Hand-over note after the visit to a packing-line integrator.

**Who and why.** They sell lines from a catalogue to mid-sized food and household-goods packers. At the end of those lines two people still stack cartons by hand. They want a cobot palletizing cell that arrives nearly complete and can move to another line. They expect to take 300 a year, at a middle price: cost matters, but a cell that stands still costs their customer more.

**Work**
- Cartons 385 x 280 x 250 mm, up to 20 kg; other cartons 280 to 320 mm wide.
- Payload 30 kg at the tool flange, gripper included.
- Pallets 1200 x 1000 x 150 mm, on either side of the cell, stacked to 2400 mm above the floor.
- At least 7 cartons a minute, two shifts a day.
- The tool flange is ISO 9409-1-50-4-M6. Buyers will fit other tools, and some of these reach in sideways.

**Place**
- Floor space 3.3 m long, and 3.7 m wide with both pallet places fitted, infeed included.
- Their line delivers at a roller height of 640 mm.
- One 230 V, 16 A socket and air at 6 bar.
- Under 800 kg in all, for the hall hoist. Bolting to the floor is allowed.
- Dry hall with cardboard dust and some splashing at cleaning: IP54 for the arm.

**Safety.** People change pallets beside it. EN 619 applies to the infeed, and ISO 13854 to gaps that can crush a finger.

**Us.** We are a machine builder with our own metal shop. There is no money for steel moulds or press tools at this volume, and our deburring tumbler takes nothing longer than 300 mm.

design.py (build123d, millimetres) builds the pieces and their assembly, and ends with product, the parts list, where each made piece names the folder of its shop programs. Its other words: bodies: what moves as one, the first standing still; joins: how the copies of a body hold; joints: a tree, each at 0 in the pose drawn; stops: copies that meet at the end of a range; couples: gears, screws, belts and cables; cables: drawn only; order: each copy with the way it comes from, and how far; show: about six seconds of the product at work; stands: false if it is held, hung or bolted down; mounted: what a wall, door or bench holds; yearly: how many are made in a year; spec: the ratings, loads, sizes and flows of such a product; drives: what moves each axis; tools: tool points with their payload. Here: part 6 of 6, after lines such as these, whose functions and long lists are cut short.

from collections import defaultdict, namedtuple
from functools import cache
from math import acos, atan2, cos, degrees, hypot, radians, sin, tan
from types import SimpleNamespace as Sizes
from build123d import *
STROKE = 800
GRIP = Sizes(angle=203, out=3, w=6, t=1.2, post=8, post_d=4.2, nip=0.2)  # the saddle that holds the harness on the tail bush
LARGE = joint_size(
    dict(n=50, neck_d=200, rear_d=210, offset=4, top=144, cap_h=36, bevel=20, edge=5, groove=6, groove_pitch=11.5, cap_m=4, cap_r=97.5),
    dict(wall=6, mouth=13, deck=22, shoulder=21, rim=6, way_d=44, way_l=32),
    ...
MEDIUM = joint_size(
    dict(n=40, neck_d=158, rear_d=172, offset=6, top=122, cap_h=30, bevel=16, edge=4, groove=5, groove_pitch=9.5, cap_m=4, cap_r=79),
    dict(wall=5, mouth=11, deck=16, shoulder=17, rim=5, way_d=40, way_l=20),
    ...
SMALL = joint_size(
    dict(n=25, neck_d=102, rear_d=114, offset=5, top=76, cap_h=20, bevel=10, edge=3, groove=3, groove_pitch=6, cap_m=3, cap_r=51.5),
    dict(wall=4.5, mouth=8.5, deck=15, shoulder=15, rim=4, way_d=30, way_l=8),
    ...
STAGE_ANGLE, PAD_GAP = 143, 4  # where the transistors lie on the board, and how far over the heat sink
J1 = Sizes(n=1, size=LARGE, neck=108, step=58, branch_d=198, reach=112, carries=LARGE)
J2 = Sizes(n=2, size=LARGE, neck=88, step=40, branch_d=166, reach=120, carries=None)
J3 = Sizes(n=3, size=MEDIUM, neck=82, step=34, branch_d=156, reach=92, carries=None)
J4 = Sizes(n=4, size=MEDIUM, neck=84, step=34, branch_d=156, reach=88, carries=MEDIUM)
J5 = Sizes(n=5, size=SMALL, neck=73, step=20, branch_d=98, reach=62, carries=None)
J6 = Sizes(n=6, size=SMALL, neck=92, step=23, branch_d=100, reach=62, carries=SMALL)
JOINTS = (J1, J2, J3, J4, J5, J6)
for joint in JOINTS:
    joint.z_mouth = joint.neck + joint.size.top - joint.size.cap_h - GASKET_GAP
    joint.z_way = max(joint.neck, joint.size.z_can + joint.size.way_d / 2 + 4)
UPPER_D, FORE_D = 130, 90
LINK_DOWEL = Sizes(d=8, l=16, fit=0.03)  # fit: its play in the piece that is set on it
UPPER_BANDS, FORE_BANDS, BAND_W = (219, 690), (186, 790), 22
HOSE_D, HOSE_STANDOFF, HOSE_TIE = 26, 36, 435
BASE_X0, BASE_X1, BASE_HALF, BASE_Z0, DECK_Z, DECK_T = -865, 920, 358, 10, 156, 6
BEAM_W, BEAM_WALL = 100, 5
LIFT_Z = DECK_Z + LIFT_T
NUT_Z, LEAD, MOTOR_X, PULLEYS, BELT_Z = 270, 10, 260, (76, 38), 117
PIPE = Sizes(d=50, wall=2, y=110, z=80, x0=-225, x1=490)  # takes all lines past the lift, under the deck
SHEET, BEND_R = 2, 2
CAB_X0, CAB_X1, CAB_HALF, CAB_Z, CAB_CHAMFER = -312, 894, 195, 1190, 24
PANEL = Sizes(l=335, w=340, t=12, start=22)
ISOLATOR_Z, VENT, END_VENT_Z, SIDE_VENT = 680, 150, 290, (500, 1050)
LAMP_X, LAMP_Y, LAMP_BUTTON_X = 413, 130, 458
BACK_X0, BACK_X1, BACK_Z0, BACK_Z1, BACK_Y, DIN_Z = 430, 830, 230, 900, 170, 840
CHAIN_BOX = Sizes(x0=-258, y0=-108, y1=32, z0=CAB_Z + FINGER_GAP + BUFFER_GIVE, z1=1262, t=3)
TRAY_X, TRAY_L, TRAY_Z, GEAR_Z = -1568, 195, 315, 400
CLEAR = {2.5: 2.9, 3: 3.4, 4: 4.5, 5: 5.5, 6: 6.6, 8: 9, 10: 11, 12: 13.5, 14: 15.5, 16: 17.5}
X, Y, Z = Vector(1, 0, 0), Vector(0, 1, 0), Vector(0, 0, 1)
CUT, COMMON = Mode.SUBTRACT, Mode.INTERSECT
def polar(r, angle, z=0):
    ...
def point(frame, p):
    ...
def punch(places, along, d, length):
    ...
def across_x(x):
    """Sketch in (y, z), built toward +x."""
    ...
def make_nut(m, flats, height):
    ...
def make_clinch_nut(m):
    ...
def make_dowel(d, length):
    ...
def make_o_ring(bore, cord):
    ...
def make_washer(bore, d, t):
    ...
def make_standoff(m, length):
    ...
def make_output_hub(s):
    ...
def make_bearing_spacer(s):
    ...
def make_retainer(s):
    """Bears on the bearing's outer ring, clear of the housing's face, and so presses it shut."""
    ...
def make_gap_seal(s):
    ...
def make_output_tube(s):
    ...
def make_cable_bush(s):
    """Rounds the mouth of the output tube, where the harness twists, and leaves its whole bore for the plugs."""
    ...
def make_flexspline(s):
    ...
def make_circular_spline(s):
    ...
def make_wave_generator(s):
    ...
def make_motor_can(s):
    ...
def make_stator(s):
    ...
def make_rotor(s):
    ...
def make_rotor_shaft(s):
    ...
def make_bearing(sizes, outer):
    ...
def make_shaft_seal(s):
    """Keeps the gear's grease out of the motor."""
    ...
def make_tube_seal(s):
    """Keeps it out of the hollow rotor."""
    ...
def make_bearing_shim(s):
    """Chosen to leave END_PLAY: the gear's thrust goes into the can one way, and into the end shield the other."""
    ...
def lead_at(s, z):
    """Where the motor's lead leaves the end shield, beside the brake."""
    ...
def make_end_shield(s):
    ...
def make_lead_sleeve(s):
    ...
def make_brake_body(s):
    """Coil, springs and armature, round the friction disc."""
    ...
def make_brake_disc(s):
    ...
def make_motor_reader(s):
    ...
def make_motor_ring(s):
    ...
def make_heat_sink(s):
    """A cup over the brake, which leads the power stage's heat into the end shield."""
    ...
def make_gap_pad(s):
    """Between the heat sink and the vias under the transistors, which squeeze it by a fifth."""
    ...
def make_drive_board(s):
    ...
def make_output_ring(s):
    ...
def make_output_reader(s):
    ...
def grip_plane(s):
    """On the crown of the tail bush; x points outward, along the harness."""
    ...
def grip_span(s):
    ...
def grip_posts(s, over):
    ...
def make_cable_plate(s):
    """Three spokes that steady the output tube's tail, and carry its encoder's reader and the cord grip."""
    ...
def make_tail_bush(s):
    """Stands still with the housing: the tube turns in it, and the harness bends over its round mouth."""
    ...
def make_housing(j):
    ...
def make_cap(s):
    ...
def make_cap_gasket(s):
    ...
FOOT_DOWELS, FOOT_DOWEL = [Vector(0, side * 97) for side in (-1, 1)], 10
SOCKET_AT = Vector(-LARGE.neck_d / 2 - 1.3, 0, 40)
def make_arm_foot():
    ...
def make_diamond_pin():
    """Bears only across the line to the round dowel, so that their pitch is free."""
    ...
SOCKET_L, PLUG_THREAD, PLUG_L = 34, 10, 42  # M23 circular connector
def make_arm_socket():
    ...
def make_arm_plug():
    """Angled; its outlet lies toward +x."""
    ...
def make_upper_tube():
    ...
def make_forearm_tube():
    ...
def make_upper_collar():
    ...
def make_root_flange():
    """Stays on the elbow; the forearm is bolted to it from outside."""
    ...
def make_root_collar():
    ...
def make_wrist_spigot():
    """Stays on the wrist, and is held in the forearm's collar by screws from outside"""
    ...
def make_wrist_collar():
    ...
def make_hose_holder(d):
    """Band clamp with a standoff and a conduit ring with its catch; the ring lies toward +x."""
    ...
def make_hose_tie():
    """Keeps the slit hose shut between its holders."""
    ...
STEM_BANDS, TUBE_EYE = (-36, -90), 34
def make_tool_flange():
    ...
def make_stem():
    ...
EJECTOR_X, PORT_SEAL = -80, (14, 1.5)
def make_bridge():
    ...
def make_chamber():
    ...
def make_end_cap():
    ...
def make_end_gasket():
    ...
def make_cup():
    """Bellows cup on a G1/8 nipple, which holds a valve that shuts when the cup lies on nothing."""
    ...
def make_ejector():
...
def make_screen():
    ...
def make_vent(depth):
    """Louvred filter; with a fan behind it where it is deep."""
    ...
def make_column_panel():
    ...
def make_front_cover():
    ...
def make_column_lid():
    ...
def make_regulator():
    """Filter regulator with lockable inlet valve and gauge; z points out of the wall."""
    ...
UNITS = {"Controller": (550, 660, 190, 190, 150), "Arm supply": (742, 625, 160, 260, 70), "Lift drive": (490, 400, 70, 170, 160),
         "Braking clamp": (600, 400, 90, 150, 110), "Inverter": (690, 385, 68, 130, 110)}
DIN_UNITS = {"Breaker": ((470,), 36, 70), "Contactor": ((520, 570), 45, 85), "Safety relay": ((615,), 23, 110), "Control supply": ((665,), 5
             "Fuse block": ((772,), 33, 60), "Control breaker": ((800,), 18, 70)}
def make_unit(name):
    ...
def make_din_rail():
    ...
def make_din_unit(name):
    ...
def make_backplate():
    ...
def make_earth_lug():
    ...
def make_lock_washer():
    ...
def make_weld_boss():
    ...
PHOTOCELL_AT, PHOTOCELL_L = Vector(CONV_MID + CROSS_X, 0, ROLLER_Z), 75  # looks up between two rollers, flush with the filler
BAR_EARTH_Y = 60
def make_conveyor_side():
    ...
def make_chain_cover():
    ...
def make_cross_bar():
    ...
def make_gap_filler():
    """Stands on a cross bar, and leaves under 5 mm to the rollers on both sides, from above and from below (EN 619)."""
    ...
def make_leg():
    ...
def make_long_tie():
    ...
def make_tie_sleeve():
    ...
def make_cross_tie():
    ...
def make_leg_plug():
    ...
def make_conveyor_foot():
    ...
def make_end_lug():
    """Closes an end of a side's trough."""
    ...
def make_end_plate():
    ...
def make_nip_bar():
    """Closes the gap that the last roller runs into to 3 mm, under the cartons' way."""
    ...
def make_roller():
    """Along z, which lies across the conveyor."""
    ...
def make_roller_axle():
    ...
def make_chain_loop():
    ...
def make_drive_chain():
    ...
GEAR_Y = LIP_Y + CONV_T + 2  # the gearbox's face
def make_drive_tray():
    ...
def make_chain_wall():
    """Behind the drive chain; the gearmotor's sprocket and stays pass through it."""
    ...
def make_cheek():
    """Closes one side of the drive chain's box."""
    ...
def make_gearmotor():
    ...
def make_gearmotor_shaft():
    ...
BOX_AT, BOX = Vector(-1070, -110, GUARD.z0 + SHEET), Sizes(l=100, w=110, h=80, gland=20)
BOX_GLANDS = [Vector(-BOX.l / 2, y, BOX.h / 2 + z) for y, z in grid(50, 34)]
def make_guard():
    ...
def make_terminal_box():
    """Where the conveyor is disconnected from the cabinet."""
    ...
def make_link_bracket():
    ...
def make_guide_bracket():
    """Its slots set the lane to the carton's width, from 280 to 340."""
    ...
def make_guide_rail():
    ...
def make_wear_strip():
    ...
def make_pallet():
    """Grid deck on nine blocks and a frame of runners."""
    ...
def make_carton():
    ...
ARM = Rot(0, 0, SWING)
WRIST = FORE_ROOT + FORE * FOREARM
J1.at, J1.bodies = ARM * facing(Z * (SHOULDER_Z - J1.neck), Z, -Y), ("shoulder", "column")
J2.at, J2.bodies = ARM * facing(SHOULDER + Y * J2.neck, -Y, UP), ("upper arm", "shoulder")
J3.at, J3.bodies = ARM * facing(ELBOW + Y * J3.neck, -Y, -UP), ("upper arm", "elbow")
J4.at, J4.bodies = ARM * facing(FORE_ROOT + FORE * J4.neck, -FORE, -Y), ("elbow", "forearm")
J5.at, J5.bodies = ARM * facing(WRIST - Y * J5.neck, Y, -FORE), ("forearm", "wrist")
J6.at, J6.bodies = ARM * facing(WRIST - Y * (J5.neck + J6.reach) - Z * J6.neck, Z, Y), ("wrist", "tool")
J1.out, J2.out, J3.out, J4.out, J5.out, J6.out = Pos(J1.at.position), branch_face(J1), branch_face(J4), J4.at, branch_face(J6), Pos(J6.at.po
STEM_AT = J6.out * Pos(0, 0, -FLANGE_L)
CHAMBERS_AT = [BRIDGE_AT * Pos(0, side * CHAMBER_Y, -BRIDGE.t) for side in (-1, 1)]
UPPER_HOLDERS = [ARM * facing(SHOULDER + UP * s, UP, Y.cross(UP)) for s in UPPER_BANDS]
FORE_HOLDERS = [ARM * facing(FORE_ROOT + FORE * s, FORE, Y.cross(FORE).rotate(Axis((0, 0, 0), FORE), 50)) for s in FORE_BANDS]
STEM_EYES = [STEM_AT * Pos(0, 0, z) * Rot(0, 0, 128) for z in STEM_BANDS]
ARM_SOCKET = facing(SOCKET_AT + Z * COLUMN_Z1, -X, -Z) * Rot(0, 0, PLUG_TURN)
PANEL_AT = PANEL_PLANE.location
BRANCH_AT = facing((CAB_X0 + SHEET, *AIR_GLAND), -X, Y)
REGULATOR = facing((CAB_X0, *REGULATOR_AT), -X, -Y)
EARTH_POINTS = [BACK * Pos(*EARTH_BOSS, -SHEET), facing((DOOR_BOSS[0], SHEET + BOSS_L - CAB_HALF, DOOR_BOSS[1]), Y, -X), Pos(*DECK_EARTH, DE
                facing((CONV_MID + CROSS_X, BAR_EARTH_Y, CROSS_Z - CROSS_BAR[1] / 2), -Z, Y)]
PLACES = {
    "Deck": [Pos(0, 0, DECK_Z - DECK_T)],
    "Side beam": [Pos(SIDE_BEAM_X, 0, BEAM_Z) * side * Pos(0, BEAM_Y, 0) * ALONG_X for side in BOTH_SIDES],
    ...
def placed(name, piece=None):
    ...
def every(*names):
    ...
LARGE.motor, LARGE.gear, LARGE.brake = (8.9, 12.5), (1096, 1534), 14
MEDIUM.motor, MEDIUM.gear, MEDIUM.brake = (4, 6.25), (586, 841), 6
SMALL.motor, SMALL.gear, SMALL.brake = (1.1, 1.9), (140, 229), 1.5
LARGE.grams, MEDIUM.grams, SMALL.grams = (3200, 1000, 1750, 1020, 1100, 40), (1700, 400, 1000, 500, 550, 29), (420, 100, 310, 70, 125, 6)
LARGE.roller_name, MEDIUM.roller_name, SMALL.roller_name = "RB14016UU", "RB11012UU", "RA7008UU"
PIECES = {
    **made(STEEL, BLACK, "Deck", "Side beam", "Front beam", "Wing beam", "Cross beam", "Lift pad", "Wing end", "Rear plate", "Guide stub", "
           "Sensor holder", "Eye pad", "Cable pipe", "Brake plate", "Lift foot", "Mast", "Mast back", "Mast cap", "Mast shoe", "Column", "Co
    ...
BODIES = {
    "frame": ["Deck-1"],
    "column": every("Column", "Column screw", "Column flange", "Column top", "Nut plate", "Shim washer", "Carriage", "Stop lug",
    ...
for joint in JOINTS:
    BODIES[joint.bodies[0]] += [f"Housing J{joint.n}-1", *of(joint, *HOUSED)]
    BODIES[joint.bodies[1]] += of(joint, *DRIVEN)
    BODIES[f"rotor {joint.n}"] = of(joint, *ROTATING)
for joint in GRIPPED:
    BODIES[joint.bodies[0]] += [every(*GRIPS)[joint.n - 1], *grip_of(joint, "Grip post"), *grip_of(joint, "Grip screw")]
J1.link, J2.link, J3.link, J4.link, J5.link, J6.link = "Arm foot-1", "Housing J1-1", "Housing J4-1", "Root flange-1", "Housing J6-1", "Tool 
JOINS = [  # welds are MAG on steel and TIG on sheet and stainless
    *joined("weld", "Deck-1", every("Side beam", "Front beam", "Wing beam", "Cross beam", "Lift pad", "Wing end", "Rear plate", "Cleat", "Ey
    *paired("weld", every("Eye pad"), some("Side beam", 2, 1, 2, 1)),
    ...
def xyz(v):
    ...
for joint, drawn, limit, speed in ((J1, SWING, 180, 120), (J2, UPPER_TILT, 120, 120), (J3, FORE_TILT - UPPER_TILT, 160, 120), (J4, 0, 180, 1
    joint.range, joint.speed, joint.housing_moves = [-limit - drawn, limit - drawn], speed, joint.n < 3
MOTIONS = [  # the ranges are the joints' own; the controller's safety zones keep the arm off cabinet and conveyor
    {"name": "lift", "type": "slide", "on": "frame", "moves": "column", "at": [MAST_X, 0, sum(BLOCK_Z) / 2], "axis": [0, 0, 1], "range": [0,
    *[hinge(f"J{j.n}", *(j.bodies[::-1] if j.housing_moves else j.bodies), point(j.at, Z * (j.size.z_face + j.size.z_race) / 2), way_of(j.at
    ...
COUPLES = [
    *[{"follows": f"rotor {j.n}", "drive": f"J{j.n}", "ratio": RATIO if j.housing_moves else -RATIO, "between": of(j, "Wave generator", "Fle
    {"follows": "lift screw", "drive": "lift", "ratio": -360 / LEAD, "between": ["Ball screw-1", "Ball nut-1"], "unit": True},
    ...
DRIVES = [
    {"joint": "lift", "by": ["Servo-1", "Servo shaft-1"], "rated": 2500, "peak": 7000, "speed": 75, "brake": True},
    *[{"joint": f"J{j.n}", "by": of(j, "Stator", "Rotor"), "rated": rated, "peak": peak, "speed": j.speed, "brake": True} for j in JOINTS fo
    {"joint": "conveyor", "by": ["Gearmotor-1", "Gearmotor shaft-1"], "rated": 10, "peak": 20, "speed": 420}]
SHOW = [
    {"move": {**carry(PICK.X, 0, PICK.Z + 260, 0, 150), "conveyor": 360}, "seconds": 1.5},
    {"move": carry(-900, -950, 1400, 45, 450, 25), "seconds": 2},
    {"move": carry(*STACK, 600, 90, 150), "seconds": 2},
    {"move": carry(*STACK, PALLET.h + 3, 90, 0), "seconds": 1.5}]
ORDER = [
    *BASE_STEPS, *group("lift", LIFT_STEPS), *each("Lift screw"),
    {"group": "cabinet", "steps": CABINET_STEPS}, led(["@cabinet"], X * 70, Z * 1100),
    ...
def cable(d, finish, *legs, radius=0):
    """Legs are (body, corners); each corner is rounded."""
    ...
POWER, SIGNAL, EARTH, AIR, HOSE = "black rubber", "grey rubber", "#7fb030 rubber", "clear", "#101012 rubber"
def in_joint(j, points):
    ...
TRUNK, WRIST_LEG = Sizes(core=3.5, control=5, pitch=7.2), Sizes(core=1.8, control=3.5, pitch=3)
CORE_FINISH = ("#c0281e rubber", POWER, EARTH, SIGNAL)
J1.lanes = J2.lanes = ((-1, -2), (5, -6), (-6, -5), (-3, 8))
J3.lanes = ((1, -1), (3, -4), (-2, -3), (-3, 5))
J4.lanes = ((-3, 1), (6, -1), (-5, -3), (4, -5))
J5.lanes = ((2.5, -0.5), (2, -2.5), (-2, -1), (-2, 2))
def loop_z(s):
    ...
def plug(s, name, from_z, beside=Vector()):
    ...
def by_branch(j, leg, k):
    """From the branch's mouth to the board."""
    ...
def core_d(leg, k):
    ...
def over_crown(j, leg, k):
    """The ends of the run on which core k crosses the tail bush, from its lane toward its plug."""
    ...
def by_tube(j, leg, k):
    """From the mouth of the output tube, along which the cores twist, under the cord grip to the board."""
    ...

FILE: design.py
def make_cord_grip(j, leg):
    """Its lining is drawn as it closes round the cores, so that no twist reaches a plug"""
    span = grip_span(j.size)
    with BuildPart() as part:
        with BuildSketch(grip_plane(j.size)):
            SlotCenterToCenter(span, GRIP.w, rotation=90)
        extrude(amount=GRIP.t)
        with BuildSketch(grip_plane(j.size)):
            Rectangle(GRIP.w, span - 7)
        extrude(amount=leg.control + GRIP.t)
        fillet(part.edges().group_by(Axis.Z)[-1].sort_by(SortBy.LENGTH)[:2], 1.5)
        punch(grip_posts(j.size, 0), Z, CLEAR[3], GRIP.t)
        for k in range(4):
            (start, end), d = over_crown(j, leg, k), core_d(leg, k)
            with BuildSketch(Plane(start - Z * (d / 2), x_dir=Z, z_dir=end - start)):
                SlotCenterToCenter(d, d - GRIP.nip)
            extrude(amount=span, mode=CUT)
    return part.part


def back(leg):
    return leg[0], leg[1][::-1]


def harness(leg, *runs):
    """Each run gives core k its (body, corners)."""
    return [cable(core_d(leg, k), finish, *[run(k) for run in runs]) for k, finish in enumerate(CORE_FINISH)]


def between(leg, a, leaves, b, enters):
    return harness(leg, lambda k: back(leaves(a, leg, k)), lambda k: enters(b, leg, k))


def from_socket(k):
    lane = polar(3, 90 * k)
    return "column", [point(ARM_SOCKET, lane - Z * 10), point(ARM_SOCKET, lane + Z * SOCKET_AT.X)]


def joint_leads(j):
    s = j.size
    top, rim, side, row = loop_z(s), s.board_d / 2 - 1.5, s.brake_d / 2, polar(3 if s is SMALL else 5.7, STAGE_ANGLE + 90)
    phases = [[lead_at(s, z) + polar(0.58 * s.core, 150 - 120 * k) for z in (s.z_stator + s.stator_l, top)] + plug(s, "motor", top, row * (k - 1)) for k in range(3)]
    return [*[cable(s.core, POWER, in_joint(j, phase)) for phase in phases],
            cable(1.5, POWER, in_joint(j, [(1.2, -side, s.z_brake + 8), (1.2, -rim, s.z_brake + 8), (1.2, -rim, top), *plug(s, "brake", top)])),
            cable(1.5, SIGNAL, in_joint(j, [(-1.2, -side, s.z_reader + 1), (-1.2, -rim, s.z_reader + 1), (-1.2, -rim, s.z_spider), *plug(s, "encoder", s.z_spider)])),
            cable(1.5, SIGNAL, in_joint(j, [polar(s.tube_d / 2 + 12, 292, s.z_spider - 1.5), *plug(s, "output", s.z_spider - 1.5)]))]


def port(name, dx=0, dz=0, copy=0):
    """A terminal on the front of a unit on the backplate."""
    x, z, deep = (*UNITS[name][:2], UNITS[name][4]) if name in UNITS else (DIN_UNITS[name][0][copy], DIN_Z, DIN_UNITS[name][2] - 20)
    return Vector(x + dx, BACK_Y - deep, z + dz)


def leave(terminal, lane):
    return [terminal, Vector(terminal.X, lane, terminal.Z)]


def wire(d, finish, a, b, lane):
    return cable(d, finish, ("frame", leave(a, lane) + leave(b, lane)[::-1]))


def feed(d, finish, terminal, lane, *rest):
    return cable(d, finish, ("frame", [*leave(terminal, lane), *rest]))


def under_lift(terminal, lane, out, side):
    """From a terminal down through the deck and the pipe, and up into the column's cover; out and side are its place in the pipe."""
    (x0, y), (x1, _) = PIPE_MOUTHS
    x0, x1, y, z = x0 - out, x1 + out, y + side, PIPE.z - out
    return [*leave(terminal, lane), (x1, lane, 255 + out), (x1, y, 255 + out), (x1, y, z), (x0, y, z), (x0, y, DECK_Z + 30)]


def through_bulkhead(terminal, lane, k, side=0):
    y, z = BULKHEAD_WAYS[k]
    return [*leave(terminal, lane), (BULKHEAD_X + 50, y + side, z), (BULKHEAD_X - 38, y + side, z)]


def in_chain(x):
    bow = [across_x(x).from_local_coords(Vector(CHAIN_Y + CHAIN_R, CHAIN_LOW) + polar(1.035 * CHAIN_R, -a)) for a in range(15, 180, 30)]
    return [(*PIPE_MOUTHS[0], 900), (x, CHAIN_FIXED_Y, 900), *bow]


def on_panel(x, y, back=PANEL.t - BUTTON_L):
    return [point(PANEL_AT, (x, y, z)) for z in (-110, back)]


def on_arm(forward, side, z):
    return point(ARM, (-forward, -side, z))


def in_hose(side=Vector()):
    """The way of the hose from the chain box to the forearm, and of what lies in it."""
    eye = lambda holder, d, along: point(holder, side + (d / 2 + HOSE_STANDOFF, 0, along))
    beside = lambda *points: [Vector(p) + Vector(side.X, 0, side.Y) for p in points]
    return [("column", beside(HOSE_AT - Y * 12, (HOSE_AT.X, 160, HOSE_AT.Z), (70, 165, 1245), (135, 50, 1258), (175, -225, 1215))),
            ("upper arm", [*beside(on_arm(-165, 235, 1400)), eye(UPPER_HOLDERS[0], UPPER_D, -150) + X * 25, eye(UPPER_HOLDERS[0], UPPER_D, -45), eye(UPPER_HOLDERS[1], UPPER_D, 58),
                           *beside(on_arm(455, 310, 1965), on_arm(570, 280, 1850))]),
            ("forearm", [*beside(on_arm(600, 60, 1830), on_arm(610, -90, 1880)), *[eye(FORE_HOLDERS[0], FORE_D, z) for z in (-68, HOSE_TIE - FORE_BANDS[0])], eye(FORE_HOLDERS[1], FORE_D, 16)])]


def to_ejector(k, d, finish, start, x, side, inlet):
    """From the cabinet through drag chain and hose, past the wrist and down the stem."""
    side, inlet = Vector(side), point(CHAMBERS_AT[k], inlet + X * EJECTOR_X)
    mouth = HOSE_AT + (side.X, -14, side.Y)
    strap = [point(STEM_EYES[0], side + (TUBE_EYE + out, 0, z)) for out, z in ((50, 100), (0, 20), (0, -90))]
    free = [point(FORE_HOLDERS[1], side + (FORE_D / 2 + HOSE_STANDOFF, 0, z)) for z in (18, 34)]
    runs = [cable(d, finish, ("frame", [*start, *in_chain(x)]), ("column", [(x, CHAIN_Y, CHAIN_TOP), (mouth.X, CHAIN_Y, mouth.Z), mouth])),
            cable(d, finish, *in_hose(side), radius=HOSE_BEND),
            cable(d, finish, ("forearm", [*free, *[point(ARM, WRIST + side + p) for p in ((-10, 130, 25), (-105, 42, -10))]]), ("tool", [*strap, inlet + Z * 45, inlet]))]
    return {**runs[0], "through": [p for run in runs for p in run["through"]]}


def under_deck(side):
    """To a pallet's photocell."""
    x, y, z, off = *SENSOR_WAY, BEAM_Z, 2.2 * side
    across = [(SIDE_BEAM_X, side * y, z) for y, z in ((50, z), (75, PIPE.z - PIPE.d), (160, PIPE.z - PIPE.d), (215, SENSOR_Z), (BASE_HALF - 50, SENSOR_Z))]
    return [(x, y + off, 300), (x, y + off, z), (x, off, z), (SIDE_BEAM_X, off, z), *across]


def at_box(k, out=0):
    """A gland of the conveyor's terminal box."""
    return BOX_AT + BOX_GLANDS[k] - X * (BOX.gland + out)


def in_conduit(side=0):
    """From the column's cover across the deck to the terminal box."""
    y, z = CONVEYOR_GLAND
    corners = [(CAB_X0 - 25, y, z), (CAB_X0 - 120, y, z), (CAB_X0 - 200, y, DECK_Z + 9), (BASE_X0 + 30, y, DECK_Z + 9), (LINK_X + 10, y, 300), (-1000, 55, 390), (-1250, 20, 400), at_box(1, 110), at_box(1)]
    return [Vector(p) + Y * side for p in corners]


def to_conveyor(d, finish, terminal, lane, side):
    *start, up = under_lift(terminal, lane, 0, side)
    return cable(d, finish, ("frame", [*start, (*up[:2], CONVEYOR_GLAND[1])]), ("frame", in_conduit(side)))


def to_screw(d, finish, terminal, lane, out, side, z):
    """To the brake or the encoder on the ball screw."""
    start = under_lift(terminal, lane, out, side)
    x, y, _ = start[-1]
    return cable(d, finish, ("frame", [*start[:-1], (x, y, 200), (-160, 74 + out, LIFT_Z + 3), (0, 74 + out, LIFT_Z + 3), (0, 74 + out, z), (0, LARGE.brake_d / 2, z)]))


def to_lug(k):
    return [point(EARTH_POINTS[k], (0, y, z)) for y, z in ((-45, 8), (-22, 3))]


# Supply rails, and what hangs on them:
#   230 V 16 A   mains cord > isolator > breaker > terminals > arm supply and lift drive
#   230 V 6 A    terminals > control breaker > control supply and inverter
#   earth        terminals > a stud each on far wall, door, deck and (with the motor's cable) the conveyor, and with the harness a post in each joint; the covers touch the deck's cleats on bare metal
#   96 V 31 A    arm supply > contactors 1 and 2 in series > 32 A fuse and braking chopper > drag chain > socket on the arm's foot > drive boards J1 to J4, by 4 mm2 cores and XT60 plugs (35 A)
#                > 8 A fuse on J4's board > J5 and J6, by 0.75 mm2 cores and Micro-Fit plugs (8.5 A). The controller keeps the sum of the joints under 3 kW, and under 2 kW while the lift runs. Each board drives its stator (50, 30 or 11 A peak by 6, 2.5
#                or 0.75 mm2; 84 to 87 V at full speed), switches its brake and reads its two encoders
#   110 V 55 A   what the motors feed back > chopper and its resistor, 2 ohm: 6 kW, against 3.9 kW in the hardest stop; its thermal switch goes to the controller
#   24 V 20 A    control supply > controller > panel, lamps and their buttons, fan, two limit switches, the ball screw's encoder, and each ejector's two valves and vacuum switch
#   24 V 2 A     control supply > fuse block > the harness's control cable, with CAN > the boards' logic, which so outlasts a stop. CAN ends in 120 ohm at the controller and on J6's board
#   24 V brakes  fuse block (2 A for the arm, 2 A for the ball screw) > auxiliary contacts of contactors 1 and 2 in series > control cable > the joints' brakes (1, 0.7 or 0.3 A), which are lifted one by one and held
#                at half voltage; and by the controller > the ball screw's brake. The third push button, while held, feeds the arm's brakes past the contactors, to free the joint chosen on the panel
#   lift         lift drive > servo with its brake (5 A, 15 A peak); encoder back to the drive. If screw and servo turn apart by 20 degrees, the belt has failed, and the screw's brake falls in
#   conveyor     inverter > conduit > terminal box > gearmotor (0.7 A)
#   air 6 bar    regulator > branch > two tubes, always under pressure, through drag chain and hose > each ejector's suction valve (open without current) > nozzle,
#                which draws chamber and 24 cups through the check valve; to let go, the suction valve shuts and the blow-off valve leads the same air into the chamber
#   stop         stop button, two channels > safety relay > controller at once, which brakes; after 0.3 s both contactor coils and the torque-off inputs of lift drive and inverter.
#                So the 96 V and every brake coil are cut whatever the software does, or the motors feed back; the vacuum stays
HOSE_BEND = 90
ISOLATOR_BACK = Vector(CAB_X1 - SHEET - 60, 0, ISOLATOR_Z)
CABLES = [
    cable(11, POWER, ("frame", [(MAINS_AT[0], 300, DECK_Z + 8), (MAINS_AT[0], 290, MAINS_AT[1]), (MAINS_AT[0], -15, MAINS_AT[1]), (MAINS_AT[0], -15, ISOLATOR_Z - 12), ISOLATOR_BACK + (0, -15, -12)])),
    feed(9, POWER, port("Breaker", 0, 32), -40, (760, -40, 800), (760, -10, ISOLATOR_Z + 14), ISOLATOR_BACK + (0, -10, 14)),
    wire(9, POWER, port("Breaker", 0, -32), port("Terminals", -20, -32), 10), wire(8, POWER, port("Terminals", -6, -32), port("Arm supply", 30, 100), 25),
    wire(7, POWER, port("Terminals", -20, 32), port("Lift drive", -15, 65), -40), wire(6, POWER, port("Terminals", -8, 32), port("Control breaker", 0, 32), 60),
    wire(6, POWER, port("Control breaker", -4, -32), port("Control supply", 0, -36), -5), wire(6, POWER, port("Control breaker", 4, -32), port("Inverter", 20, 50), -20),
    feed(4, EARTH, port("Terminals", 10, 32), 100, (EARTH_BOSS[0], 100, 915), *to_lug(0)), feed(4, EARTH, port("Terminals", 20, -32), -125, (780, -125, 200), (DECK_EARTH[0], 10, 200), *to_lug(2)),
    cable(4, EARTH, ("frame", [*leave(port("Terminals", 20, 32), -130), (600, -130, 620), (440, -135, 560)]), ("door", [(DOOR_BOSS[0], -160, 760), *to_lug(1)])),
    cable(4, EARTH, ("frame", [at_box(3), at_box(3, 35), (-1175, BAR_EARTH_Y, 535), *to_lug(3)])),
    wire(9, POWER, port("Arm supply", -40, 100), port("Contactor", 8, 32), 20), wire(9, POWER, port("Contactor", 8, -32), port("Contactor", -8, -32, 1), 50),
    wire(9, POWER, port("Contactor", 8, 32, 1), port("Braking clamp", 20, 55), -25),
    wire(5, POWER, port("Control supply", -10, -32), port("Controller", 70, 70), -10), wire(4, POWER, port("Control supply", 10, -32), port("Safety relay", 0, -32), 25),
    wire(4, POWER, port("Control supply", 10, 32), port("Fuse block", -10, 32), 30), wire(4, POWER, port("Fuse block", -10, -32), port("Braking clamp", 35, 55), 40),
    wire(4, POWER, port("Fuse block", 0, -32), port("Contactor", -16, -32), 0), wire(4, POWER, port("Contactor", -16, 38), port("Contactor", -16, 38, 1), 70),
    wire(4, POWER, port("Contactor", 16, -32, 1), port("Braking clamp", 0, 55), -14), wire(4, POWER, port("Contactor", 16, -38, 1), port("Controller", 35, 70), 0),
    wire(4, SIGNAL, port("Safety relay", -6, 32), port("Contactor", -14, 30), 35), wire(4, SIGNAL, port("Safety relay", 6, 32), port("Contactor", -4, 36, 1), 45),
    wire(4, SIGNAL, port("Safety relay", 6, -36), port("Controller", 50, 70), -5), wire(4, SIGNAL, port("Safety relay", -6, -36), port("Lift drive", 0, 72), -30),
    wire(4, SIGNAL, port("Safety relay", -6, -28), port("Inverter", -20, 50), -35), wire(4, SIGNAL, port("Controller", 50, -70), port("Inverter", 0, 50), -12),
    wire(5, SIGNAL, port("Controller", -70, -70), port("Lift drive", 15, 65), -15), wire(5, SIGNAL, port("Controller", 30, -70), port("Braking clamp", -20, 55), -8),
    feed(5, SIGNAL, port("Safety relay", 0, 38), -70, *on_panel(*STOP_AT)), feed(6, SIGNAL, port("Controller", 0, 70), -60, *on_panel(-40, -60, -40)),
    *[feed(4, SIGNAL, port("Controller", 15 + 8 * k, 80), -12 - 5 * k, *on_panel(*at)) for k, at in enumerate(BUTTONS[:2])], feed(4, POWER, port("Fuse block", 10, 32), 75, *on_panel(*BUTTONS[2])),
    *[feed(4, SIGNAL, port("Controller", 8 * side + dx, 70), -20, (x, -20, 1000), (x, side * LAMP_Y, 1070), (x, side * LAMP_Y, CAB_Z - deep))
      for x, dx, deep in ((LAMP_X, -60, 45), (LAMP_BUTTON_X, -32, LAMP_BUTTON_L)) for side in (-1, 1)],
    feed(4, POWER, port("Controller", 80, -50), -60, (780, -60, END_VENT_Z + 55), (CAB_X1 - 60, -55, END_VENT_Z + 55)),
    *[cable(d, finish, ("frame", [*through_bulkhead(port("Lift drive", 0, dz), -45, k), (BULKHEAD_X - 38, y, 430), (MOTOR_X + 50, y, 360), (MOTOR_X + 50, y, DECK_Z + 140)]))
      for k, (d, finish, dz, y) in enumerate(((8, "#e07818 rubber", -65, -6), (6, SIGNAL, -45, 5)))],
    *[cable(4, SIGNAL, ("frame", [*through_bulkhead(port("Controller", -80, dz), -50, 2, dz / 23), (BULKHEAD_X - 38, 30 + dz / 23, z2), (220, LIMIT_Y, z2), (220, LIMIT_Y, z),
                                 (CARRIAGE_FACE + LIMIT_GAP + LIMIT_L, LIMIT_Y, z)])) for dz, z, z2 in zip((-50, 50), LIMIT_Z, (360, 370))],
    to_screw(4, POWER, port("Controller", -50, -80), -22, 3, 15, LIFT_BRAKE_Z + LARGE.z_brake + 8), to_screw(4, SIGNAL, port("Controller", -58, -80), -28, 8, 11, LIFT_BRAKE_Z + LARGE.z_reader + 1),
    *[feed(4, SIGNAL, port("Controller", 8 * side, -80), -30, *under_deck(side)) for side in (-1, 1)],
    to_conveyor(7, POWER, port("Inverter", 0, -50), -15, -2.8), to_conveyor(5, SIGNAL, port("Controller", 20, -80), -85, 3.6), cable(17, SIGNAL, ("frame", in_conduit())),
    cable(4, SIGNAL, ("frame", [at_box(2), at_box(2, 50), (-1190, 0, 465), (PHOTOCELL_AT.X, 0, 465), PHOTOCELL_AT - Z * PHOTOCELL_L])),
    cable(7, POWER, ("frame", [at_box(0), at_box(0, 60), (-1400, GEAR_Y + 162, 460), (TRAY_X + 25, GEAR_Y + 162, 460)])),
    cable(AIR_LINE, "#2f6fd0 rubber", ("frame", [point(REGULATOR, (44, 5, 30)), point(REGULATOR, (100, 5, 30)), (CAB_X0 - 90, -20, 460), (CAB_X0 - 90, *AIR_GLAND), (CAB_X0 - 5, *AIR_GLAND)])),
    cable(13, POWER, ("frame", [*under_lift(port("Braking clamp", 0, -55), -50, -12, 0), *in_chain(CHAIN_X + 21)]),
          ("column", [(CHAIN_X + 21, CHAIN_Y, CAB_Z - 60), *[point(ARM_SOCKET, (x, 0, SOCKET_L + PLUG_L - 8)) for x in (66, 34)]])),
    *harness(TRUNK, from_socket, lambda k: by_tube(J1, TRUNK, k)), *between(TRUNK, J1, by_branch, J2, by_tube),
    *between(TRUNK, J2, by_branch, J3, by_branch), *between(TRUNK, J3, by_tube, J4, by_branch),
    *between(WRIST_LEG, J4, by_tube, J5, by_branch), *between(WRIST_LEG, J5, by_tube, J6, by_branch),
    *[lead for j in JOINTS for lead in joint_leads(j)],
    cable(HOSE_D, HOSE, *in_hose(), radius=HOSE_BEND),
    *[to_ejector(k, AIR_TUBE, AIR, [point(BRANCH_AT, (way * AIR_BRANCH.pitch / 2, 0, AIR_BRANCH.z1 + z)) for z in (15, -32)], CHAIN_X - 19 - 4.5 * way, (-1, 4.5 * way, 0), Vector(0, 38, 38))
      for k, way in enumerate((-1, 1))],
    *[to_ejector(k, 4, SIGNAL, under_lift(port("Controller", 4 * way - 30, -80), 3 * way - 95, 2 * way - 5, 12.5 + 1.5 * way), CHAIN_X + 2 + 3 * way, (6, 2.2 * way, 0), Z * 34) for k, way in enumerate((-1, 1))]]


if __name__ == "__main__":
    assembly = Compound(children=[
        *placed("Deck", make_deck()),  # Deck
        *placed("Side beam", make_side_beam()),  # Side beam
        *placed("Front beam", make_front_beam()),  # Front beam
        *placed("Wing beam", make_wing_beam()),  # Wing beam
        *placed("Cross beam", make_cross_beam()),  # Cross beam
        *placed("Lift pad", make_lift_pad()),  # Lift pad
        *placed("Wing end", make_wing_end()),  # Wing end
        *placed("Rear plate", make_rear_plate()),  # Rear plate
        *placed("Guide stub", make_guide_stub()),  # Guide stub
        *placed("Leveller", make_leveller()),  # Leveller
        *placed("Leveller bush", make_bush(leveller_bush_bores())),  # Leveller bush
        *placed("Sensor holder", make_sensor_holder()),  # Sensor holder

        *placed("Sensor nut", make_nut(18, 24, 4)),  # Sensor nut
        *placed("Holder post", make_standoff(5, HOLDER_POST)),  # Holder post
        *placed("Holder screw"),  # Holder screw
        *placed("Eye pad", make_eye_pad()),  # Eye pad
        *placed("Cable pipe", make_cable_pipe()),  # Cable pipe
        *placed("Pipe bush", make_pipe_bush()),  # Pipe bush
        *placed("Nut pad", make_nut_pad()),  # Nut pad
        *placed("Cleat", make_cleat()),  # Cleat
        *placed("Pallet sensor", make_barrel_sensor(18, 50)),  # Pallet sensor
        *placed("Beam grommet", make_grommet(BEAM_WALL)),  # Beam grommet
        *placed("Deck grommet", make_grommet(DECK_T)),  # Deck grommet
        *placed("Deck gland", make_grommet(DECK_T, PIPE.d, PIPE.d - 8)),  # Deck gland
        *placed("Anchor tab", make_anchor_tab()),  # Anchor tab
        *placed("Rear tab screw"),  # Rear tab screw
        *placed("Front tab screw"),  # Front tab screw
        *placed("Pallet guide", make_pallet_guide()),  # Pallet guide
        *placed("Guide cap", make_guide_cap()),  # Guide cap
        *placed("Guide foot", make_guide_foot()),  # Guide foot
        *placed("Guide leg", make_guide_leg()),  # Guide leg
        *placed("Guide foot screw"),  # Guide foot screw
        *placed("Stub screw"),  # Stub screw
        *placed("Lift foot", make_lift_foot()),  # Lift foot
        *placed("Lift screw"),  # Lift screw
        *placed("Mast", make_mast()),  # Mast
        *placed("Mast back", make_mast_back()),  # Mast back
        *placed("Mast cap", make_mast_cap()),  # Mast cap
        *placed("Mast shoe", make_mast_shoe()),  # Mast shoe
        *placed("Mast shim", make_mast_shim()),  # Mast shim
        *placed("Rail", make_rail()),  # Rail
        *placed("Rail block", make_rail_block()),  # Rail block
        *placed("Rail screw"),  # Rail screw
        *placed("Block screw"),  # Block screw
        *placed("Column", make_column()),  # Column
        *placed("Column screw"),  # Column screw
        *placed("Column flange", make_column_flange()),  # Column flange
        *placed("Column top", make_column_top()),  # Column top
        *placed("Nut plate", make_nut_plate()),  # Nut plate
        *placed("Shim washer", make_washer(10.5, 22, NUT.shim)),  # Shim washer
        *placed("Flange screw"),  # Flange screw
        *placed("Carriage", make_carriage()),  # Carriage
        *placed("Stop lug", make_stop_lug()),  # Stop lug
        *placed("Buffer", make_buffer()),  # Buffer
        *placed("Buffer screw"),  # Buffer screw
        *placed("Limit switch", make_barrel_sensor(12, LIMIT_L)),  # Limit switch
        *placed("Switch nut", make_nut(12, 18, 6)),  # Switch nut
        *placed("Key", make_key(KEY)),  # Key
        *placed("Ball screw", make_ball_screw()),  # Ball screw
        *placed("Ball nut", make_ball_nut()),  # Ball nut
        *placed("Nut screw"),  # Nut screw
        *placed("Screw bearing", make_screw_bearing()),  # Screw bearing
        *placed("Screw bearing ring", make_screw_bearing_ring()),  # Screw bearing ring
        *placed("Locknut", make_locknut()),  # Locknut
        *placed("Bearing screw"),  # Bearing screw
        *placed("Brake plate", make_brake_plate()),  # Brake plate
        *placed("Lift brake", make_brake_body(LARGE)),  # Lift brake
        *placed("Lift brake hub", make_lift_brake_hub()),  # Lift brake hub
        *placed("Brake key", make_key(BRAKE_KEY)),  # Brake key
        *placed("Lift reader", make_motor_reader(LARGE)),  # Lift reader
        *placed("Lift ring", make_motor_ring(LARGE)),  # Lift ring
        *placed("Lift brake screw"),  # Lift brake screw
        *placed("End washer", make_end_washer()),  # End washer
        *placed("End screw"),  # End screw
        *placed("Screw pulley", make_pulley(PULLEYS[0])),  # Screw pulley
        *placed("Motor pulley", make_pulley(PULLEYS[1], PULLEY_HUB)),  # Motor pulley
        *placed("Lift belt", make_lift_belt()),  # Lift belt
        *placed("Set screw"),  # Set screw
        *placed("Motor plate", make_motor_plate()),  # Motor plate
        *placed("Motor plate screw"),  # Motor plate screw
        *placed("Servo", make_servo()),  # Servo
        *placed("Servo shaft", make_servo_shaft()),  # Servo shaft
        *placed("Servo screw"),  # Servo screw
        *placed("Chain box", make_chain_box()),  # Chain box
        *placed("Chain bow", make_chain_bow()),  # Chain bow
        *placed("Chain end", make_chain_end()),  # Chain end
        *placed("Chain box screw"),  # Chain box screw
        *placed("Hose grommet", make_grommet(CHAIN_BOX.t, HOSE_D + 4, HOSE_D)),  # Hose grommet
        *placed("Skirt", make_skirt()),  # Skirt
        *placed("Lid lip", make_lid_lip()),  # Lid lip
        *placed("Chain screw"),  # Chain screw
        *placed("Door wall", make_door_wall()),  # Door wall
        *placed("Far wall", make_far_wall()),  # Far wall
        *placed("End wall", make_end_wall()),  # End wall
        *placed("Roof", make_roof()),  # Roof
        *placed("Door frame", make_door_frame()),  # Door frame
        *placed("Door seal", make_door_seal()),  # Door seal
        *placed("Bulkhead", make_bulkhead()),  # Bulkhead
        *placed("Bulkhead grommet", make_grommet(SHEET)),  # Bulkhead grommet
        *placed("Hatch", make_hatch()),  # Hatch
        *placed("Hatch screw"),  # Hatch screw
        *placed("Hole plug", make_grommet(SHEET, CORNER_HOLE.d, 0)),  # Hole plug
        *placed("Blanking screw"),  # Blanking screw
        *placed("Door", make_door()),  # Door
        *placed("Front cover", make_front_cover()),  # Front cover
        *placed("Column panel", make_column_panel()),  # Column panel
        *placed("Rib", make_rib()),  # Rib
        *placed("Clinch nut M4", make_clinch_nut(4)),  # Clinch nut M4
        *placed("Clinch nut M6", make_clinch_nut(6)),  # Clinch nut M6
        *placed("Column lid", make_column_lid()),  # Column lid
        *placed("Floor screw"),  # Floor screw
        *placed("Cover screw"),  # Cover screw
        *placed("Lid screw"),  # Lid screw
        *placed("Frame leaf", make_hinge_leaf(-1)),  # Frame leaf
        *placed("Door leaf", make_hinge_leaf(1)),  # Door leaf
        *placed("Hinge screw"),  # Hinge screw
        *placed("Lock housing", make_lock_housing()),  # Lock housing
        *placed("Lock insert", make_lock_insert()),  # Lock insert
        *placed("Lock cam", make_lock_cam()),  # Lock cam
        *placed("Cam screw"),  # Cam screw
        *placed("Panel nut", make_panel_nut(22)),  # Panel nut
        *placed("Green lamp", make_lamp()),  # Green lamp
        *placed("Dark lamp", make_lamp()),  # Dark lamp
        *placed("Lamp dome", make_lamp_dome()),  # Lamp dome
        *placed("Lamp button", make_lamp_button()),  # Lamp button
        *placed("Gland", make_gland()),  # Gland
        *placed("Air branch", make_air_branch()),  # Air branch
        *placed("Gland nut", make_panel_nut(20)),  # Gland nut
        *placed("Isolator knob", make_isolator_knob()),  # Isolator knob
        *placed("Isolator", make_isolator()),  # Isolator
        *placed("Touch panel", make_touch_panel()),  # Touch panel
        *placed("Screen", make_screen()),  # Screen
        *placed("Panel screw"),  # Panel screw
        *placed("Push button", make_push_button()),  # Push button
        *placed("Stop button", make_stop_button()),  # Stop button
        *placed("Filter fan", make_vent(60)),  # Filter fan
        *placed("Outlet filter", make_vent(20)),  # Outlet filter
        *placed("Vent screw"),  # Vent screw
        *placed("Regulator", make_regulator()),  # Regulator
        *placed("Regulator screw"),  # Regulator screw
        *placed("Backplate", make_backplate()),  # Backplate
        *placed("Weld boss", make_weld_boss()),  # Weld boss
        *placed("Earth lug", make_earth_lug()),  # Earth lug
        *placed("Lock washer", make_lock_washer()),  # Lock washer
        *placed("Earth screw"),  # Earth screw
        *placed("Backplate screw"),  # Backplate screw
        *placed("Controller", make_unit("Controller")),  # Controller
        *placed("Arm supply", make_unit("Arm supply")),  # Arm supply
        *placed("Lift drive", make_unit("Lift drive")),  # Lift drive
        *placed("Braking clamp", make_unit("Braking clamp")),  # Braking clamp
        *placed("Inverter", make_unit("Inverter")),  # Inverter
        *placed("Unit screw"),  # Unit screw
        *placed("DIN rail", make_din_rail()),  # DIN rail
        *placed("Breaker", make_din_unit("Breaker")),  # Breaker
        *placed("Contactor", make_din_unit("Contactor")),  # Contactor
        *placed("Safety relay", make_din_unit("Safety relay")),  # Safety relay
        *placed("Control supply", make_din_unit("Control supply")),  # Control supply
        *placed("Terminals", make_din_unit("Terminals")),  # Terminals
        *placed("Fuse block", make_din_unit("Fuse block")),  # Fuse block
        *placed("Control breaker", make_din_unit("Control breaker")),  # Control breaker
        *placed("Arm foot", make_arm_foot()),  # Arm foot
        *placed("Foot screw"),  # Foot screw
        *placed("Foot dowel", make_dowel(FOOT_DOWEL, 2 * FOOT_DOWEL)),  # Foot dowel
        *placed("Diamond pin", make_diamond_pin()),  # Diamond pin
        *placed("Arm socket", make_arm_socket()),  # Arm socket
        *placed("Arm plug", make_arm_plug()),  # Arm plug
        *placed("Housing J1", make_housing(J1)),  # Housing J1
        *placed("Housing J2", make_housing(J2)),  # Housing J2
        *placed("Housing J3", make_housing(J3)),  # Housing J3
        *placed("Housing J4", make_housing(J4)),  # Housing J4
        *placed("Housing J5", make_housing(J5)),  # Housing J5
        *placed("Housing J6", make_housing(J6)),  # Housing J6
        *placed("Output hub 50", make_output_hub(LARGE)),  # Output hub 50
        *placed("Bearing spacer 50", make_bearing_spacer(LARGE)),  # Bearing spacer 50
        *placed("Output tube 50", make_output_tube(LARGE)),  # Output tube 50
        *placed("Cable bush 50", make_cable_bush(LARGE)),  # Cable bush 50
        *placed("Flexspline 50", make_flexspline(LARGE)),  # Flexspline 50
        *placed("Output ring 50", make_output_ring(LARGE)),  # Output ring 50
        *placed("Retainer 50", make_retainer(LARGE)),  # Retainer 50
        *placed("Gap seal 50", make_gap_seal(LARGE)),  # Gap seal 50
        *placed("Circular spline 50", make_circular_spline(LARGE)),  # Circular spline 50
        *placed("Gear seal 50", make_o_ring(*LARGE.o_ring)),  # Gear seal 50
        *placed("Wave generator 50", make_wave_generator(LARGE)),  # Wave generator 50
        *placed("Motor can 50", make_motor_can(LARGE)),  # Motor can 50
        *placed("Stator 50", make_stator(LARGE)),  # Stator 50
        *placed("Rotor 50", make_rotor(LARGE)),  # Rotor 50
        *placed("Rotor shaft 50", make_rotor_shaft(LARGE)),  # Rotor shaft 50
        *placed("Shaft seal 50", make_shaft_seal(LARGE)),  # Shaft seal 50
        *placed("Tube seal 50", make_tube_seal(LARGE)),  # Tube seal 50
        *placed("Bearing shim 50", make_bearing_shim(LARGE)),  # Bearing shim 50
        *placed("End shield 50", make_end_shield(LARGE)),  # End shield 50
        *placed("Brake body 50", make_brake_body(LARGE)),  # Brake body 50
        *placed("Brake disc 50", make_brake_disc(LARGE)),  # Brake disc 50
        *placed("Motor reader 50", make_motor_reader(LARGE)),  # Motor reader 50
        *placed("Motor ring 50", make_motor_ring(LARGE)),  # Motor ring 50
        *placed("Heat sink 50", make_heat_sink(LARGE)),  # Heat sink 50
        *placed("Gap pad 50", make_gap_pad(LARGE)),  # Gap pad 50
        *placed("Sink screw 50"),  # Sink screw 50
        *placed("Output reader 50", make_output_reader(LARGE)),  # Output reader 50
        *placed("Cable plate 50", make_cable_plate(LARGE)),  # Cable plate 50
        *placed("Tail bush 50", make_tail_bush(LARGE)),  # Tail bush 50
        *placed("Output bearing inner 50", make_bearing(LARGE.roller, False)),  # Output bearing inner 50
        *placed("Output bearing outer 50", make_bearing(LARGE.roller, True)),  # Output bearing outer 50
        *placed("Lead sleeve 50", make_lead_sleeve(LARGE)),  # Lead sleeve 50
        *placed("Bearing inner 50", make_bearing(LARGE.bearing, False)),  # Bearing inner 50
        *placed("Bearing outer 50", make_bearing(LARGE.bearing, True)),  # Bearing outer 50
        *placed("Drive board 50", make_drive_board(LARGE)),  # Drive board 50
        *placed("Board post 50", make_standoff(LARGE.post_m, LARGE.post)),  # Board post 50
        *placed("Plate post 50", make_standoff(LARGE.post_m, LARGE.top_post)),  # Plate post 50
        *placed("Cap gasket 50", make_cap_gasket(LARGE)),  # Cap gasket 50
        *placed("Cap 50", make_cap(LARGE)),  # Cap 50
        *placed("Output dowel 50", make_dowel(LARGE.dowel, 2 * LARGE.dowel)),  # Output dowel 50
        *placed("Output screw 50"),  # Output screw 50
        *placed("Boss screw 50"),  # Boss screw 50
        *placed("Ring screw 50"),  # Ring screw 50
        *placed("Retainer screw 50"),  # Retainer screw 50
        *placed("Tie screw 50"),  # Tie screw 50
        *placed("Brake screw 50"),  # Brake screw 50
        *placed("Plate screw 50"),  # Plate screw 50
        *placed("Reader screw 50"),  # Reader screw 50
        *placed("Cap screw 50"),  # Cap screw 50
        *placed("Output hub 40", make_output_hub(MEDIUM)),  # Output hub 40
        *placed("Bearing spacer 40", make_bearing_spacer(MEDIUM)),  # Bearing spacer 40
        *placed("Output tube 40", make_output_tube(MEDIUM)),  # Output tube 40
        *placed("Cable bush 40", make_cable_bush(MEDIUM)),  # Cable bush 40
        *placed("Flexspline 40", make_flexspline(MEDIUM)),  # Flexspline 40
        *placed("Output ring 40", make_output_ring(MEDIUM)),  # Output ring 40
        *placed("Retainer 40", make_retainer(MEDIUM)),  # Retainer 40
        *placed("Gap seal 40", make_gap_seal(MEDIUM)),  # Gap seal 40
        *placed("Circular spline 40", make_circular_spline(MEDIUM)),  # Circular spline 40
        *placed("Gear seal 40", make_o_ring(*MEDIUM.o_ring)),  # Gear seal 40
        *placed("Wave generator 40", make_wave_generator(MEDIUM)),  # Wave generator 40
        *placed("Motor can 40", make_motor_can(MEDIUM)),  # Motor can 40
        *placed("Stator 40", make_stator(MEDIUM)),  # Stator 40
        *placed("Rotor 40", make_rotor(MEDIUM)),  # Rotor 40
        *placed("Rotor shaft 40", make_rotor_shaft(MEDIUM)),  # Rotor shaft 40
        *placed("Shaft seal 40", make_shaft_seal(MEDIUM)),  # Shaft seal 40
        *placed("Tube seal 40", make_tube_seal(MEDIUM)),  # Tube seal 40
        *placed("Bearing shim 40", make_bearing_shim(MEDIUM)),  # Bearing shim 40
        *placed("End shield 40", make_end_shield(MEDIUM)),  # End shield 40
        *placed("Brake body 40", make_brake_body(MEDIUM)),  # Brake body 40
        *placed("Brake disc 40", make_brake_disc(MEDIUM)),  # Brake disc 40
        *placed("Motor reader 40", make_motor_reader(MEDIUM)),  # Motor reader 40
        *placed("Motor ring 40", make_motor_ring(MEDIUM)),  # Motor ring 40
        *placed("Heat sink 40", make_heat_sink(MEDIUM)),  # Heat sink 40
        *placed("Gap pad 40", make_gap_pad(MEDIUM)),  # Gap pad 40
        *placed("Sink screw 40"),  # Sink screw 40
        *placed("Output reader 40", make_output_reader(MEDIUM)),  # Output reader 40
        *placed("Cable plate 40", make_cable_plate(MEDIUM)),  # Cable plate 40
        *placed("Tail bush 40", make_tail_bush(MEDIUM)),  # Tail bush 40
        *placed("Output bearing inner 40", make_bearing(MEDIUM.roller, False)),  # Output bearing inner 40
        *placed("Output bearing outer 40", make_bearing(MEDIUM.roller, True)),  # Output bearing outer 40
        *placed("Lead sleeve 40", make_lead_sleeve(MEDIUM)),  # Lead sleeve 40
        *placed("Bearing inner 40", make_bearing(MEDIUM.bearing, False)),  # Bearing inner 40
        *placed("Bearing outer 40", make_bearing(MEDIUM.bearing, True)),  # Bearing outer 40
        *placed("Drive board 40", make_drive_board(MEDIUM)),  # Drive board 40
        *placed("Board post 40", make_standoff(MEDIUM.post_m, MEDIUM.post)),  # Board post 40
        *placed("Plate post 40", make_standoff(MEDIUM.post_m, MEDIUM.top_post)),  # Plate post 40
        *placed("Cap gasket 40", make_cap_gasket(MEDIUM)),  # Cap gasket 40
        *placed("Cap 40", make_cap(MEDIUM)),  # Cap 40
        *placed("Output dowel 40", make_dowel(MEDIUM.dowel, 2 * MEDIUM.dowel)),  # Output dowel 40
        *placed("Output screw 40"),  # Output screw 40
        *placed("Boss screw 40"),  # Boss screw 40
        *placed("Ring screw 40"),  # Ring screw 40
        *placed("Retainer screw 40"),  # Retainer screw 40
        *placed("Tie screw 40"),  # Tie screw 40
        *placed("Brake screw 40"),  # Brake screw 40
        *placed("Plate screw 40"),  # Plate screw 40
        *placed("Reader screw 40"),  # Reader screw 40
        *placed("Cap screw 40"),  # Cap screw 40
        *placed("Output hub 25", make_output_hub(SMALL)),  # Output hub 25
        *placed("Bearing spacer 25", make_bearing_spacer(SMALL)),  # Bearing spacer 25
        *placed("Output tube 25", make_output_tube(SMALL)),  # Output tube 25
        *placed("Cable bush 25", make_cable_bush(SMALL)),  # Cable bush 25
        *placed("Flexspline 25", make_flexspline(SMALL)),  # Flexspline 25
        *placed("Output ring 25", make_output_ring(SMALL)),  # Output ring 25
        *placed("Retainer 25", make_retainer(SMALL)),  # Retainer 25
        *placed("Gap seal 25", make_gap_seal(SMALL)),  # Gap seal 25
        *placed("Circular spline 25", make_circular_spline(SMALL)),  # Circular spline 25
        *placed("Gear seal 25", make_o_ring(*SMALL.o_ring)),  # Gear seal 25
        *placed("Wave generator 25", make_wave_generator(SMALL)),  # Wave generator 25
        *placed("Motor can 25", make_motor_can(SMALL)),  # Motor can 25
        *placed("Stator 25", make_stator(SMALL)),  # Stator 25
        *placed("Rotor 25", make_rotor(SMALL)),  # Rotor 25
        *placed("Rotor shaft 25", make_rotor_shaft(SMALL)),  # Rotor shaft 25
        *placed("Shaft seal 25", make_shaft_seal(SMALL)),  # Shaft seal 25
        *placed("Tube seal 25", make_tube_seal(SMALL)),  # Tube seal 25
        *placed("Bearing shim 25", make_bearing_shim(SMALL)),  # Bearing shim 25
        *placed("End shield 25", make_end_shield(SMALL)),  # End shield 25
        *placed("Brake body 25", make_brake_body(SMALL)),  # Brake body 25
        *placed("Brake disc 25", make_brake_disc(SMALL)),  # Brake disc 25
        *placed("Motor reader 25", make_motor_reader(SMALL)),  # Motor reader 25
        *placed("Motor ring 25", make_motor_ring(SMALL)),  # Motor ring 25
        *placed("Output reader 25", make_output_reader(SMALL)),  # Output reader 25
        *placed("Cable plate 25", make_cable_plate(SMALL)),  # Cable plate 25
        *placed("Tail bush 25", make_tail_bush(SMALL)),  # Tail bush 25
        *placed("Output bearing inner 25", make_bearing(SMALL.roller, False)),  # Output bearing inner 25
        *placed("Output bearing outer 25", make_bearing(SMALL.roller, True)),  # Output bearing outer 25
        *placed("Lead sleeve 25", make_lead_sleeve(SMALL)),  # Lead sleeve 25
        *placed("Bearing inner 25", make_bearing(SMALL.bearing, False)),  # Bearing inner 25
        *placed("Bearing outer 25", make_bearing(SMALL.bearing, True)),  # Bearing outer 25
        *placed("Drive board 25", make_drive_board(SMALL)),  # Drive board 25
        *placed("Board post 25", make_standoff(SMALL.post_m, SMALL.post)),  # Board post 25
        *placed("Plate post 25", make_standoff(SMALL.post_m, SMALL.top_post)),  # Plate post 25
        *placed("Cap gasket 25", make_cap_gasket(SMALL)),  # Cap gasket 25
        *placed("Cap 25", make_cap(SMALL)),  # Cap 25
        *placed("Output dowel 25", make_dowel(SMALL.dowel, 2 * SMALL.dowel)),  # Output dowel 25
        *placed("Output screw 25"),  # Output screw 25
        *placed("Boss screw 25"),  # Boss screw 25
        *placed("Ring screw 25"),  # Ring screw 25
        *placed("Retainer screw 25"),  # Retainer screw 25
        *placed("Tie screw 25"),  # Tie screw 25
        *placed("Brake screw 25"),  # Brake screw 25
        *placed("Plate screw 25"),  # Plate screw 25
        *placed("Reader screw 25"),  # Reader screw 25
        *placed("Cap screw 25"),  # Cap screw 25
        *placed("Shoulder cord grip", make_cord_grip(J1, TRUNK)),  # Shoulder cord grip
        *placed("Elbow cord grip", make_cord_grip(J3, TRUNK)),  # Elbow cord grip
        *placed("Forearm cord grip", make_cord_grip(J4, WRIST_LEG)),  # Forearm cord grip
        *placed("Wrist cord grip", make_cord_grip(J5, WRIST_LEG)),  # Wrist cord grip
        *placed("Grip post", make_washer(3, GRIP.post_d, GRIP.post)),  # Grip post
        *placed("Grip screw"),  # Grip screw
        *placed("Upper collar", make_upper_collar()),  # Upper collar
        *placed("Upper tube", make_upper_tube()),  # Upper tube
        *placed("Collar screw"),  # Collar screw
        *placed("Link dowel", make_dowel(LINK_DOWEL.d, LINK_DOWEL.l)),  # Link dowel
        *placed("Root collar", make_root_collar()),  # Root collar
        *placed("Root flange", make_root_flange()),  # Root flange
        *placed("Root screw"),  # Root screw
        *placed("Forearm tube", make_forearm_tube()),  # Forearm tube
        *placed("Wrist collar", make_wrist_collar()),  # Wrist collar

        *placed("Wrist spigot", make_wrist_spigot()),  # Wrist spigot
        *placed("Spigot screw"),  # Spigot screw
        *placed("Wrist collar screw"),  # Wrist collar screw
        *placed("Tube screw"),  # Tube screw
        *placed("Upper holder", make_hose_holder(UPPER_D)),  # Upper holder
        *placed("Forearm holder", make_hose_holder(FORE_D)),  # Forearm holder
        *placed("Hose tie", make_hose_tie()),  # Hose tie
        *placed("Tool flange", make_tool_flange()),  # Tool flange
        *placed("Tool dowel", make_dowel(6, 12)),  # Tool dowel
        *placed("Stem", make_stem()),  # Stem
        *placed("Stem strap", make_stem_clamp()),  # Stem strap
        *placed("Tool screw"),  # Tool screw
        *placed("Bridge", make_bridge()),  # Bridge
        *placed("Stem screw"),  # Stem screw
        *placed("Bridge screw"),  # Bridge screw
        *placed("Chamber", make_chamber()),  # Chamber
        *placed("End gasket", make_end_gasket()),  # End gasket
        *placed("End cap", make_end_cap()),  # End cap
        *placed("End cap screw"),  # End cap screw
        *placed("Cup", make_cup()),  # Cup
        *placed("Ejector", make_ejector()),  # Ejector
        *placed("Port seal", make_o_ring(*PORT_SEAL)),  # Port seal
        *placed("Ejector screw"),  # Ejector screw
        *placed("Conveyor side", make_conveyor_side()),  # Conveyor side
        *placed("Chain cover", make_chain_cover()),  # Chain cover
        *placed("Cross bar", make_cross_bar()),  # Cross bar
        *placed("Conveyor screw"),  # Conveyor screw
        *placed("Leg", make_leg()),  # Leg
        *placed("Leg plug", make_leg_plug()),  # Leg plug
        *placed("Conveyor foot", make_conveyor_foot()),  # Conveyor foot
        *placed("Foot nut", make_nut(16, 24, 8)),  # Foot nut
        *placed("Long tie", make_long_tie()),  # Long tie
        *placed("Cross tie", make_cross_tie()),  # Cross tie
        *placed("Tie sleeve", make_tie_sleeve()),  # Tie sleeve
        *placed("End lug", make_end_lug()),  # End lug
        *placed("End plate", make_end_plate()),  # End plate
        *placed("Nip bar", make_nip_bar()),  # Nip bar
        *placed("End plate screw"),  # End plate screw
        *placed("Photocell", make_barrel_sensor(12, PHOTOCELL_L)),  # Photocell
        *placed("Gap filler", make_gap_filler()),  # Gap filler
        *placed("Filler screw"),  # Filler screw
        *placed("Roller", make_roller()),  # Roller
        *placed("Roller axle", make_roller_axle()),  # Roller axle
        *placed("Chain loop", make_chain_loop()),  # Chain loop
        *placed("Drive chain", make_drive_chain()),  # Drive chain
        *placed("Drive tray", make_drive_tray()),  # Drive tray
        *placed("Gearmotor", make_gearmotor()),  # Gearmotor
        *placed("Gearmotor shaft", make_gearmotor_shaft()),  # Gearmotor shaft
        *placed("Chain wall", make_chain_wall()),  # Chain wall
        *placed("Cheek", make_cheek()),  # Cheek
        *placed("Cheek screw"),  # Cheek screw
        *placed("Stay screw"),  # Stay screw
        *placed("Gear foot screw"),  # Gear foot screw
        *placed("Guard", make_guard()),  # Guard
        *placed("Terminal box", make_terminal_box()),  # Terminal box
        *placed("Box screw"),  # Box screw
        *placed("Link bracket", make_link_bracket()),  # Link bracket
        *placed("Link bolt"),  # Link bolt
        *placed("Link nut", make_nut(8, 13, 6.8)),  # Link nut
        *placed("Link screw"),  # Link screw
        *placed("Guide bracket", make_guide_bracket()),  # Guide bracket
        *placed("Guide rail", make_guide_rail()),  # Guide rail
        *placed("Wear strip", make_wear_strip()),  # Wear strip
        *placed("Chain cover screw"),  # Chain cover screw
        *placed("Bracket screw"),  # Bracket screw
        *placed("Guide rail screw"),  # Guide rail screw
        *placed("Strip screw"),  # Strip screw
        *placed("Pallet", make_pallet()),  # Pallet
        *placed("Carton", make_carton()),  # Carton
    ])

product = {
    "name": "Cobot palletizing cell with lift column",
    "yearly": 300,
    "pieces": PIECES,
    "bodies": BODIES,
    "joins": JOINS,
    "joints": MOTIONS,
    "stops": [{"joint": "lift", "at": 0, "between": ["Stop lug-1", "Buffer-1"]}, {"joint": "lift", "at": STROKE, "between": ["Stop lug-1", "Buffer-2"]},
              {"joint": "door", "at": 0, "between": ["Door-1", "Door seal-1"]}],
    "couples": COUPLES,
    "drives": DRIVES,
    "tools": [{"on": "Tool flange-1", "at": xyz(STEM_AT.position), "payload_kg": 30}],
    "cables": CABLES,
    "order": ORDER,
    "show": SHOW,
    "stands": False,
    "mounted": [*every("Anchor tab"), "Guide foot-1"],
    # 570 kg for the cell; conveyor, pallet and cartons are estimated at 85 kg
    "spec": {"grams": 655000, "volts": 230, "watts": 3300, "mates": [["Tool flange-1", "PCD 50"]],
             "flows": [{"of": "air", "bar": -0.6, "in": xyz(point(PLACES["Cup"][0], Z * -10)), "out": xyz(point(PLACES["Ejector"][0], (0, -60, 11))), "bore": 4}]},
}
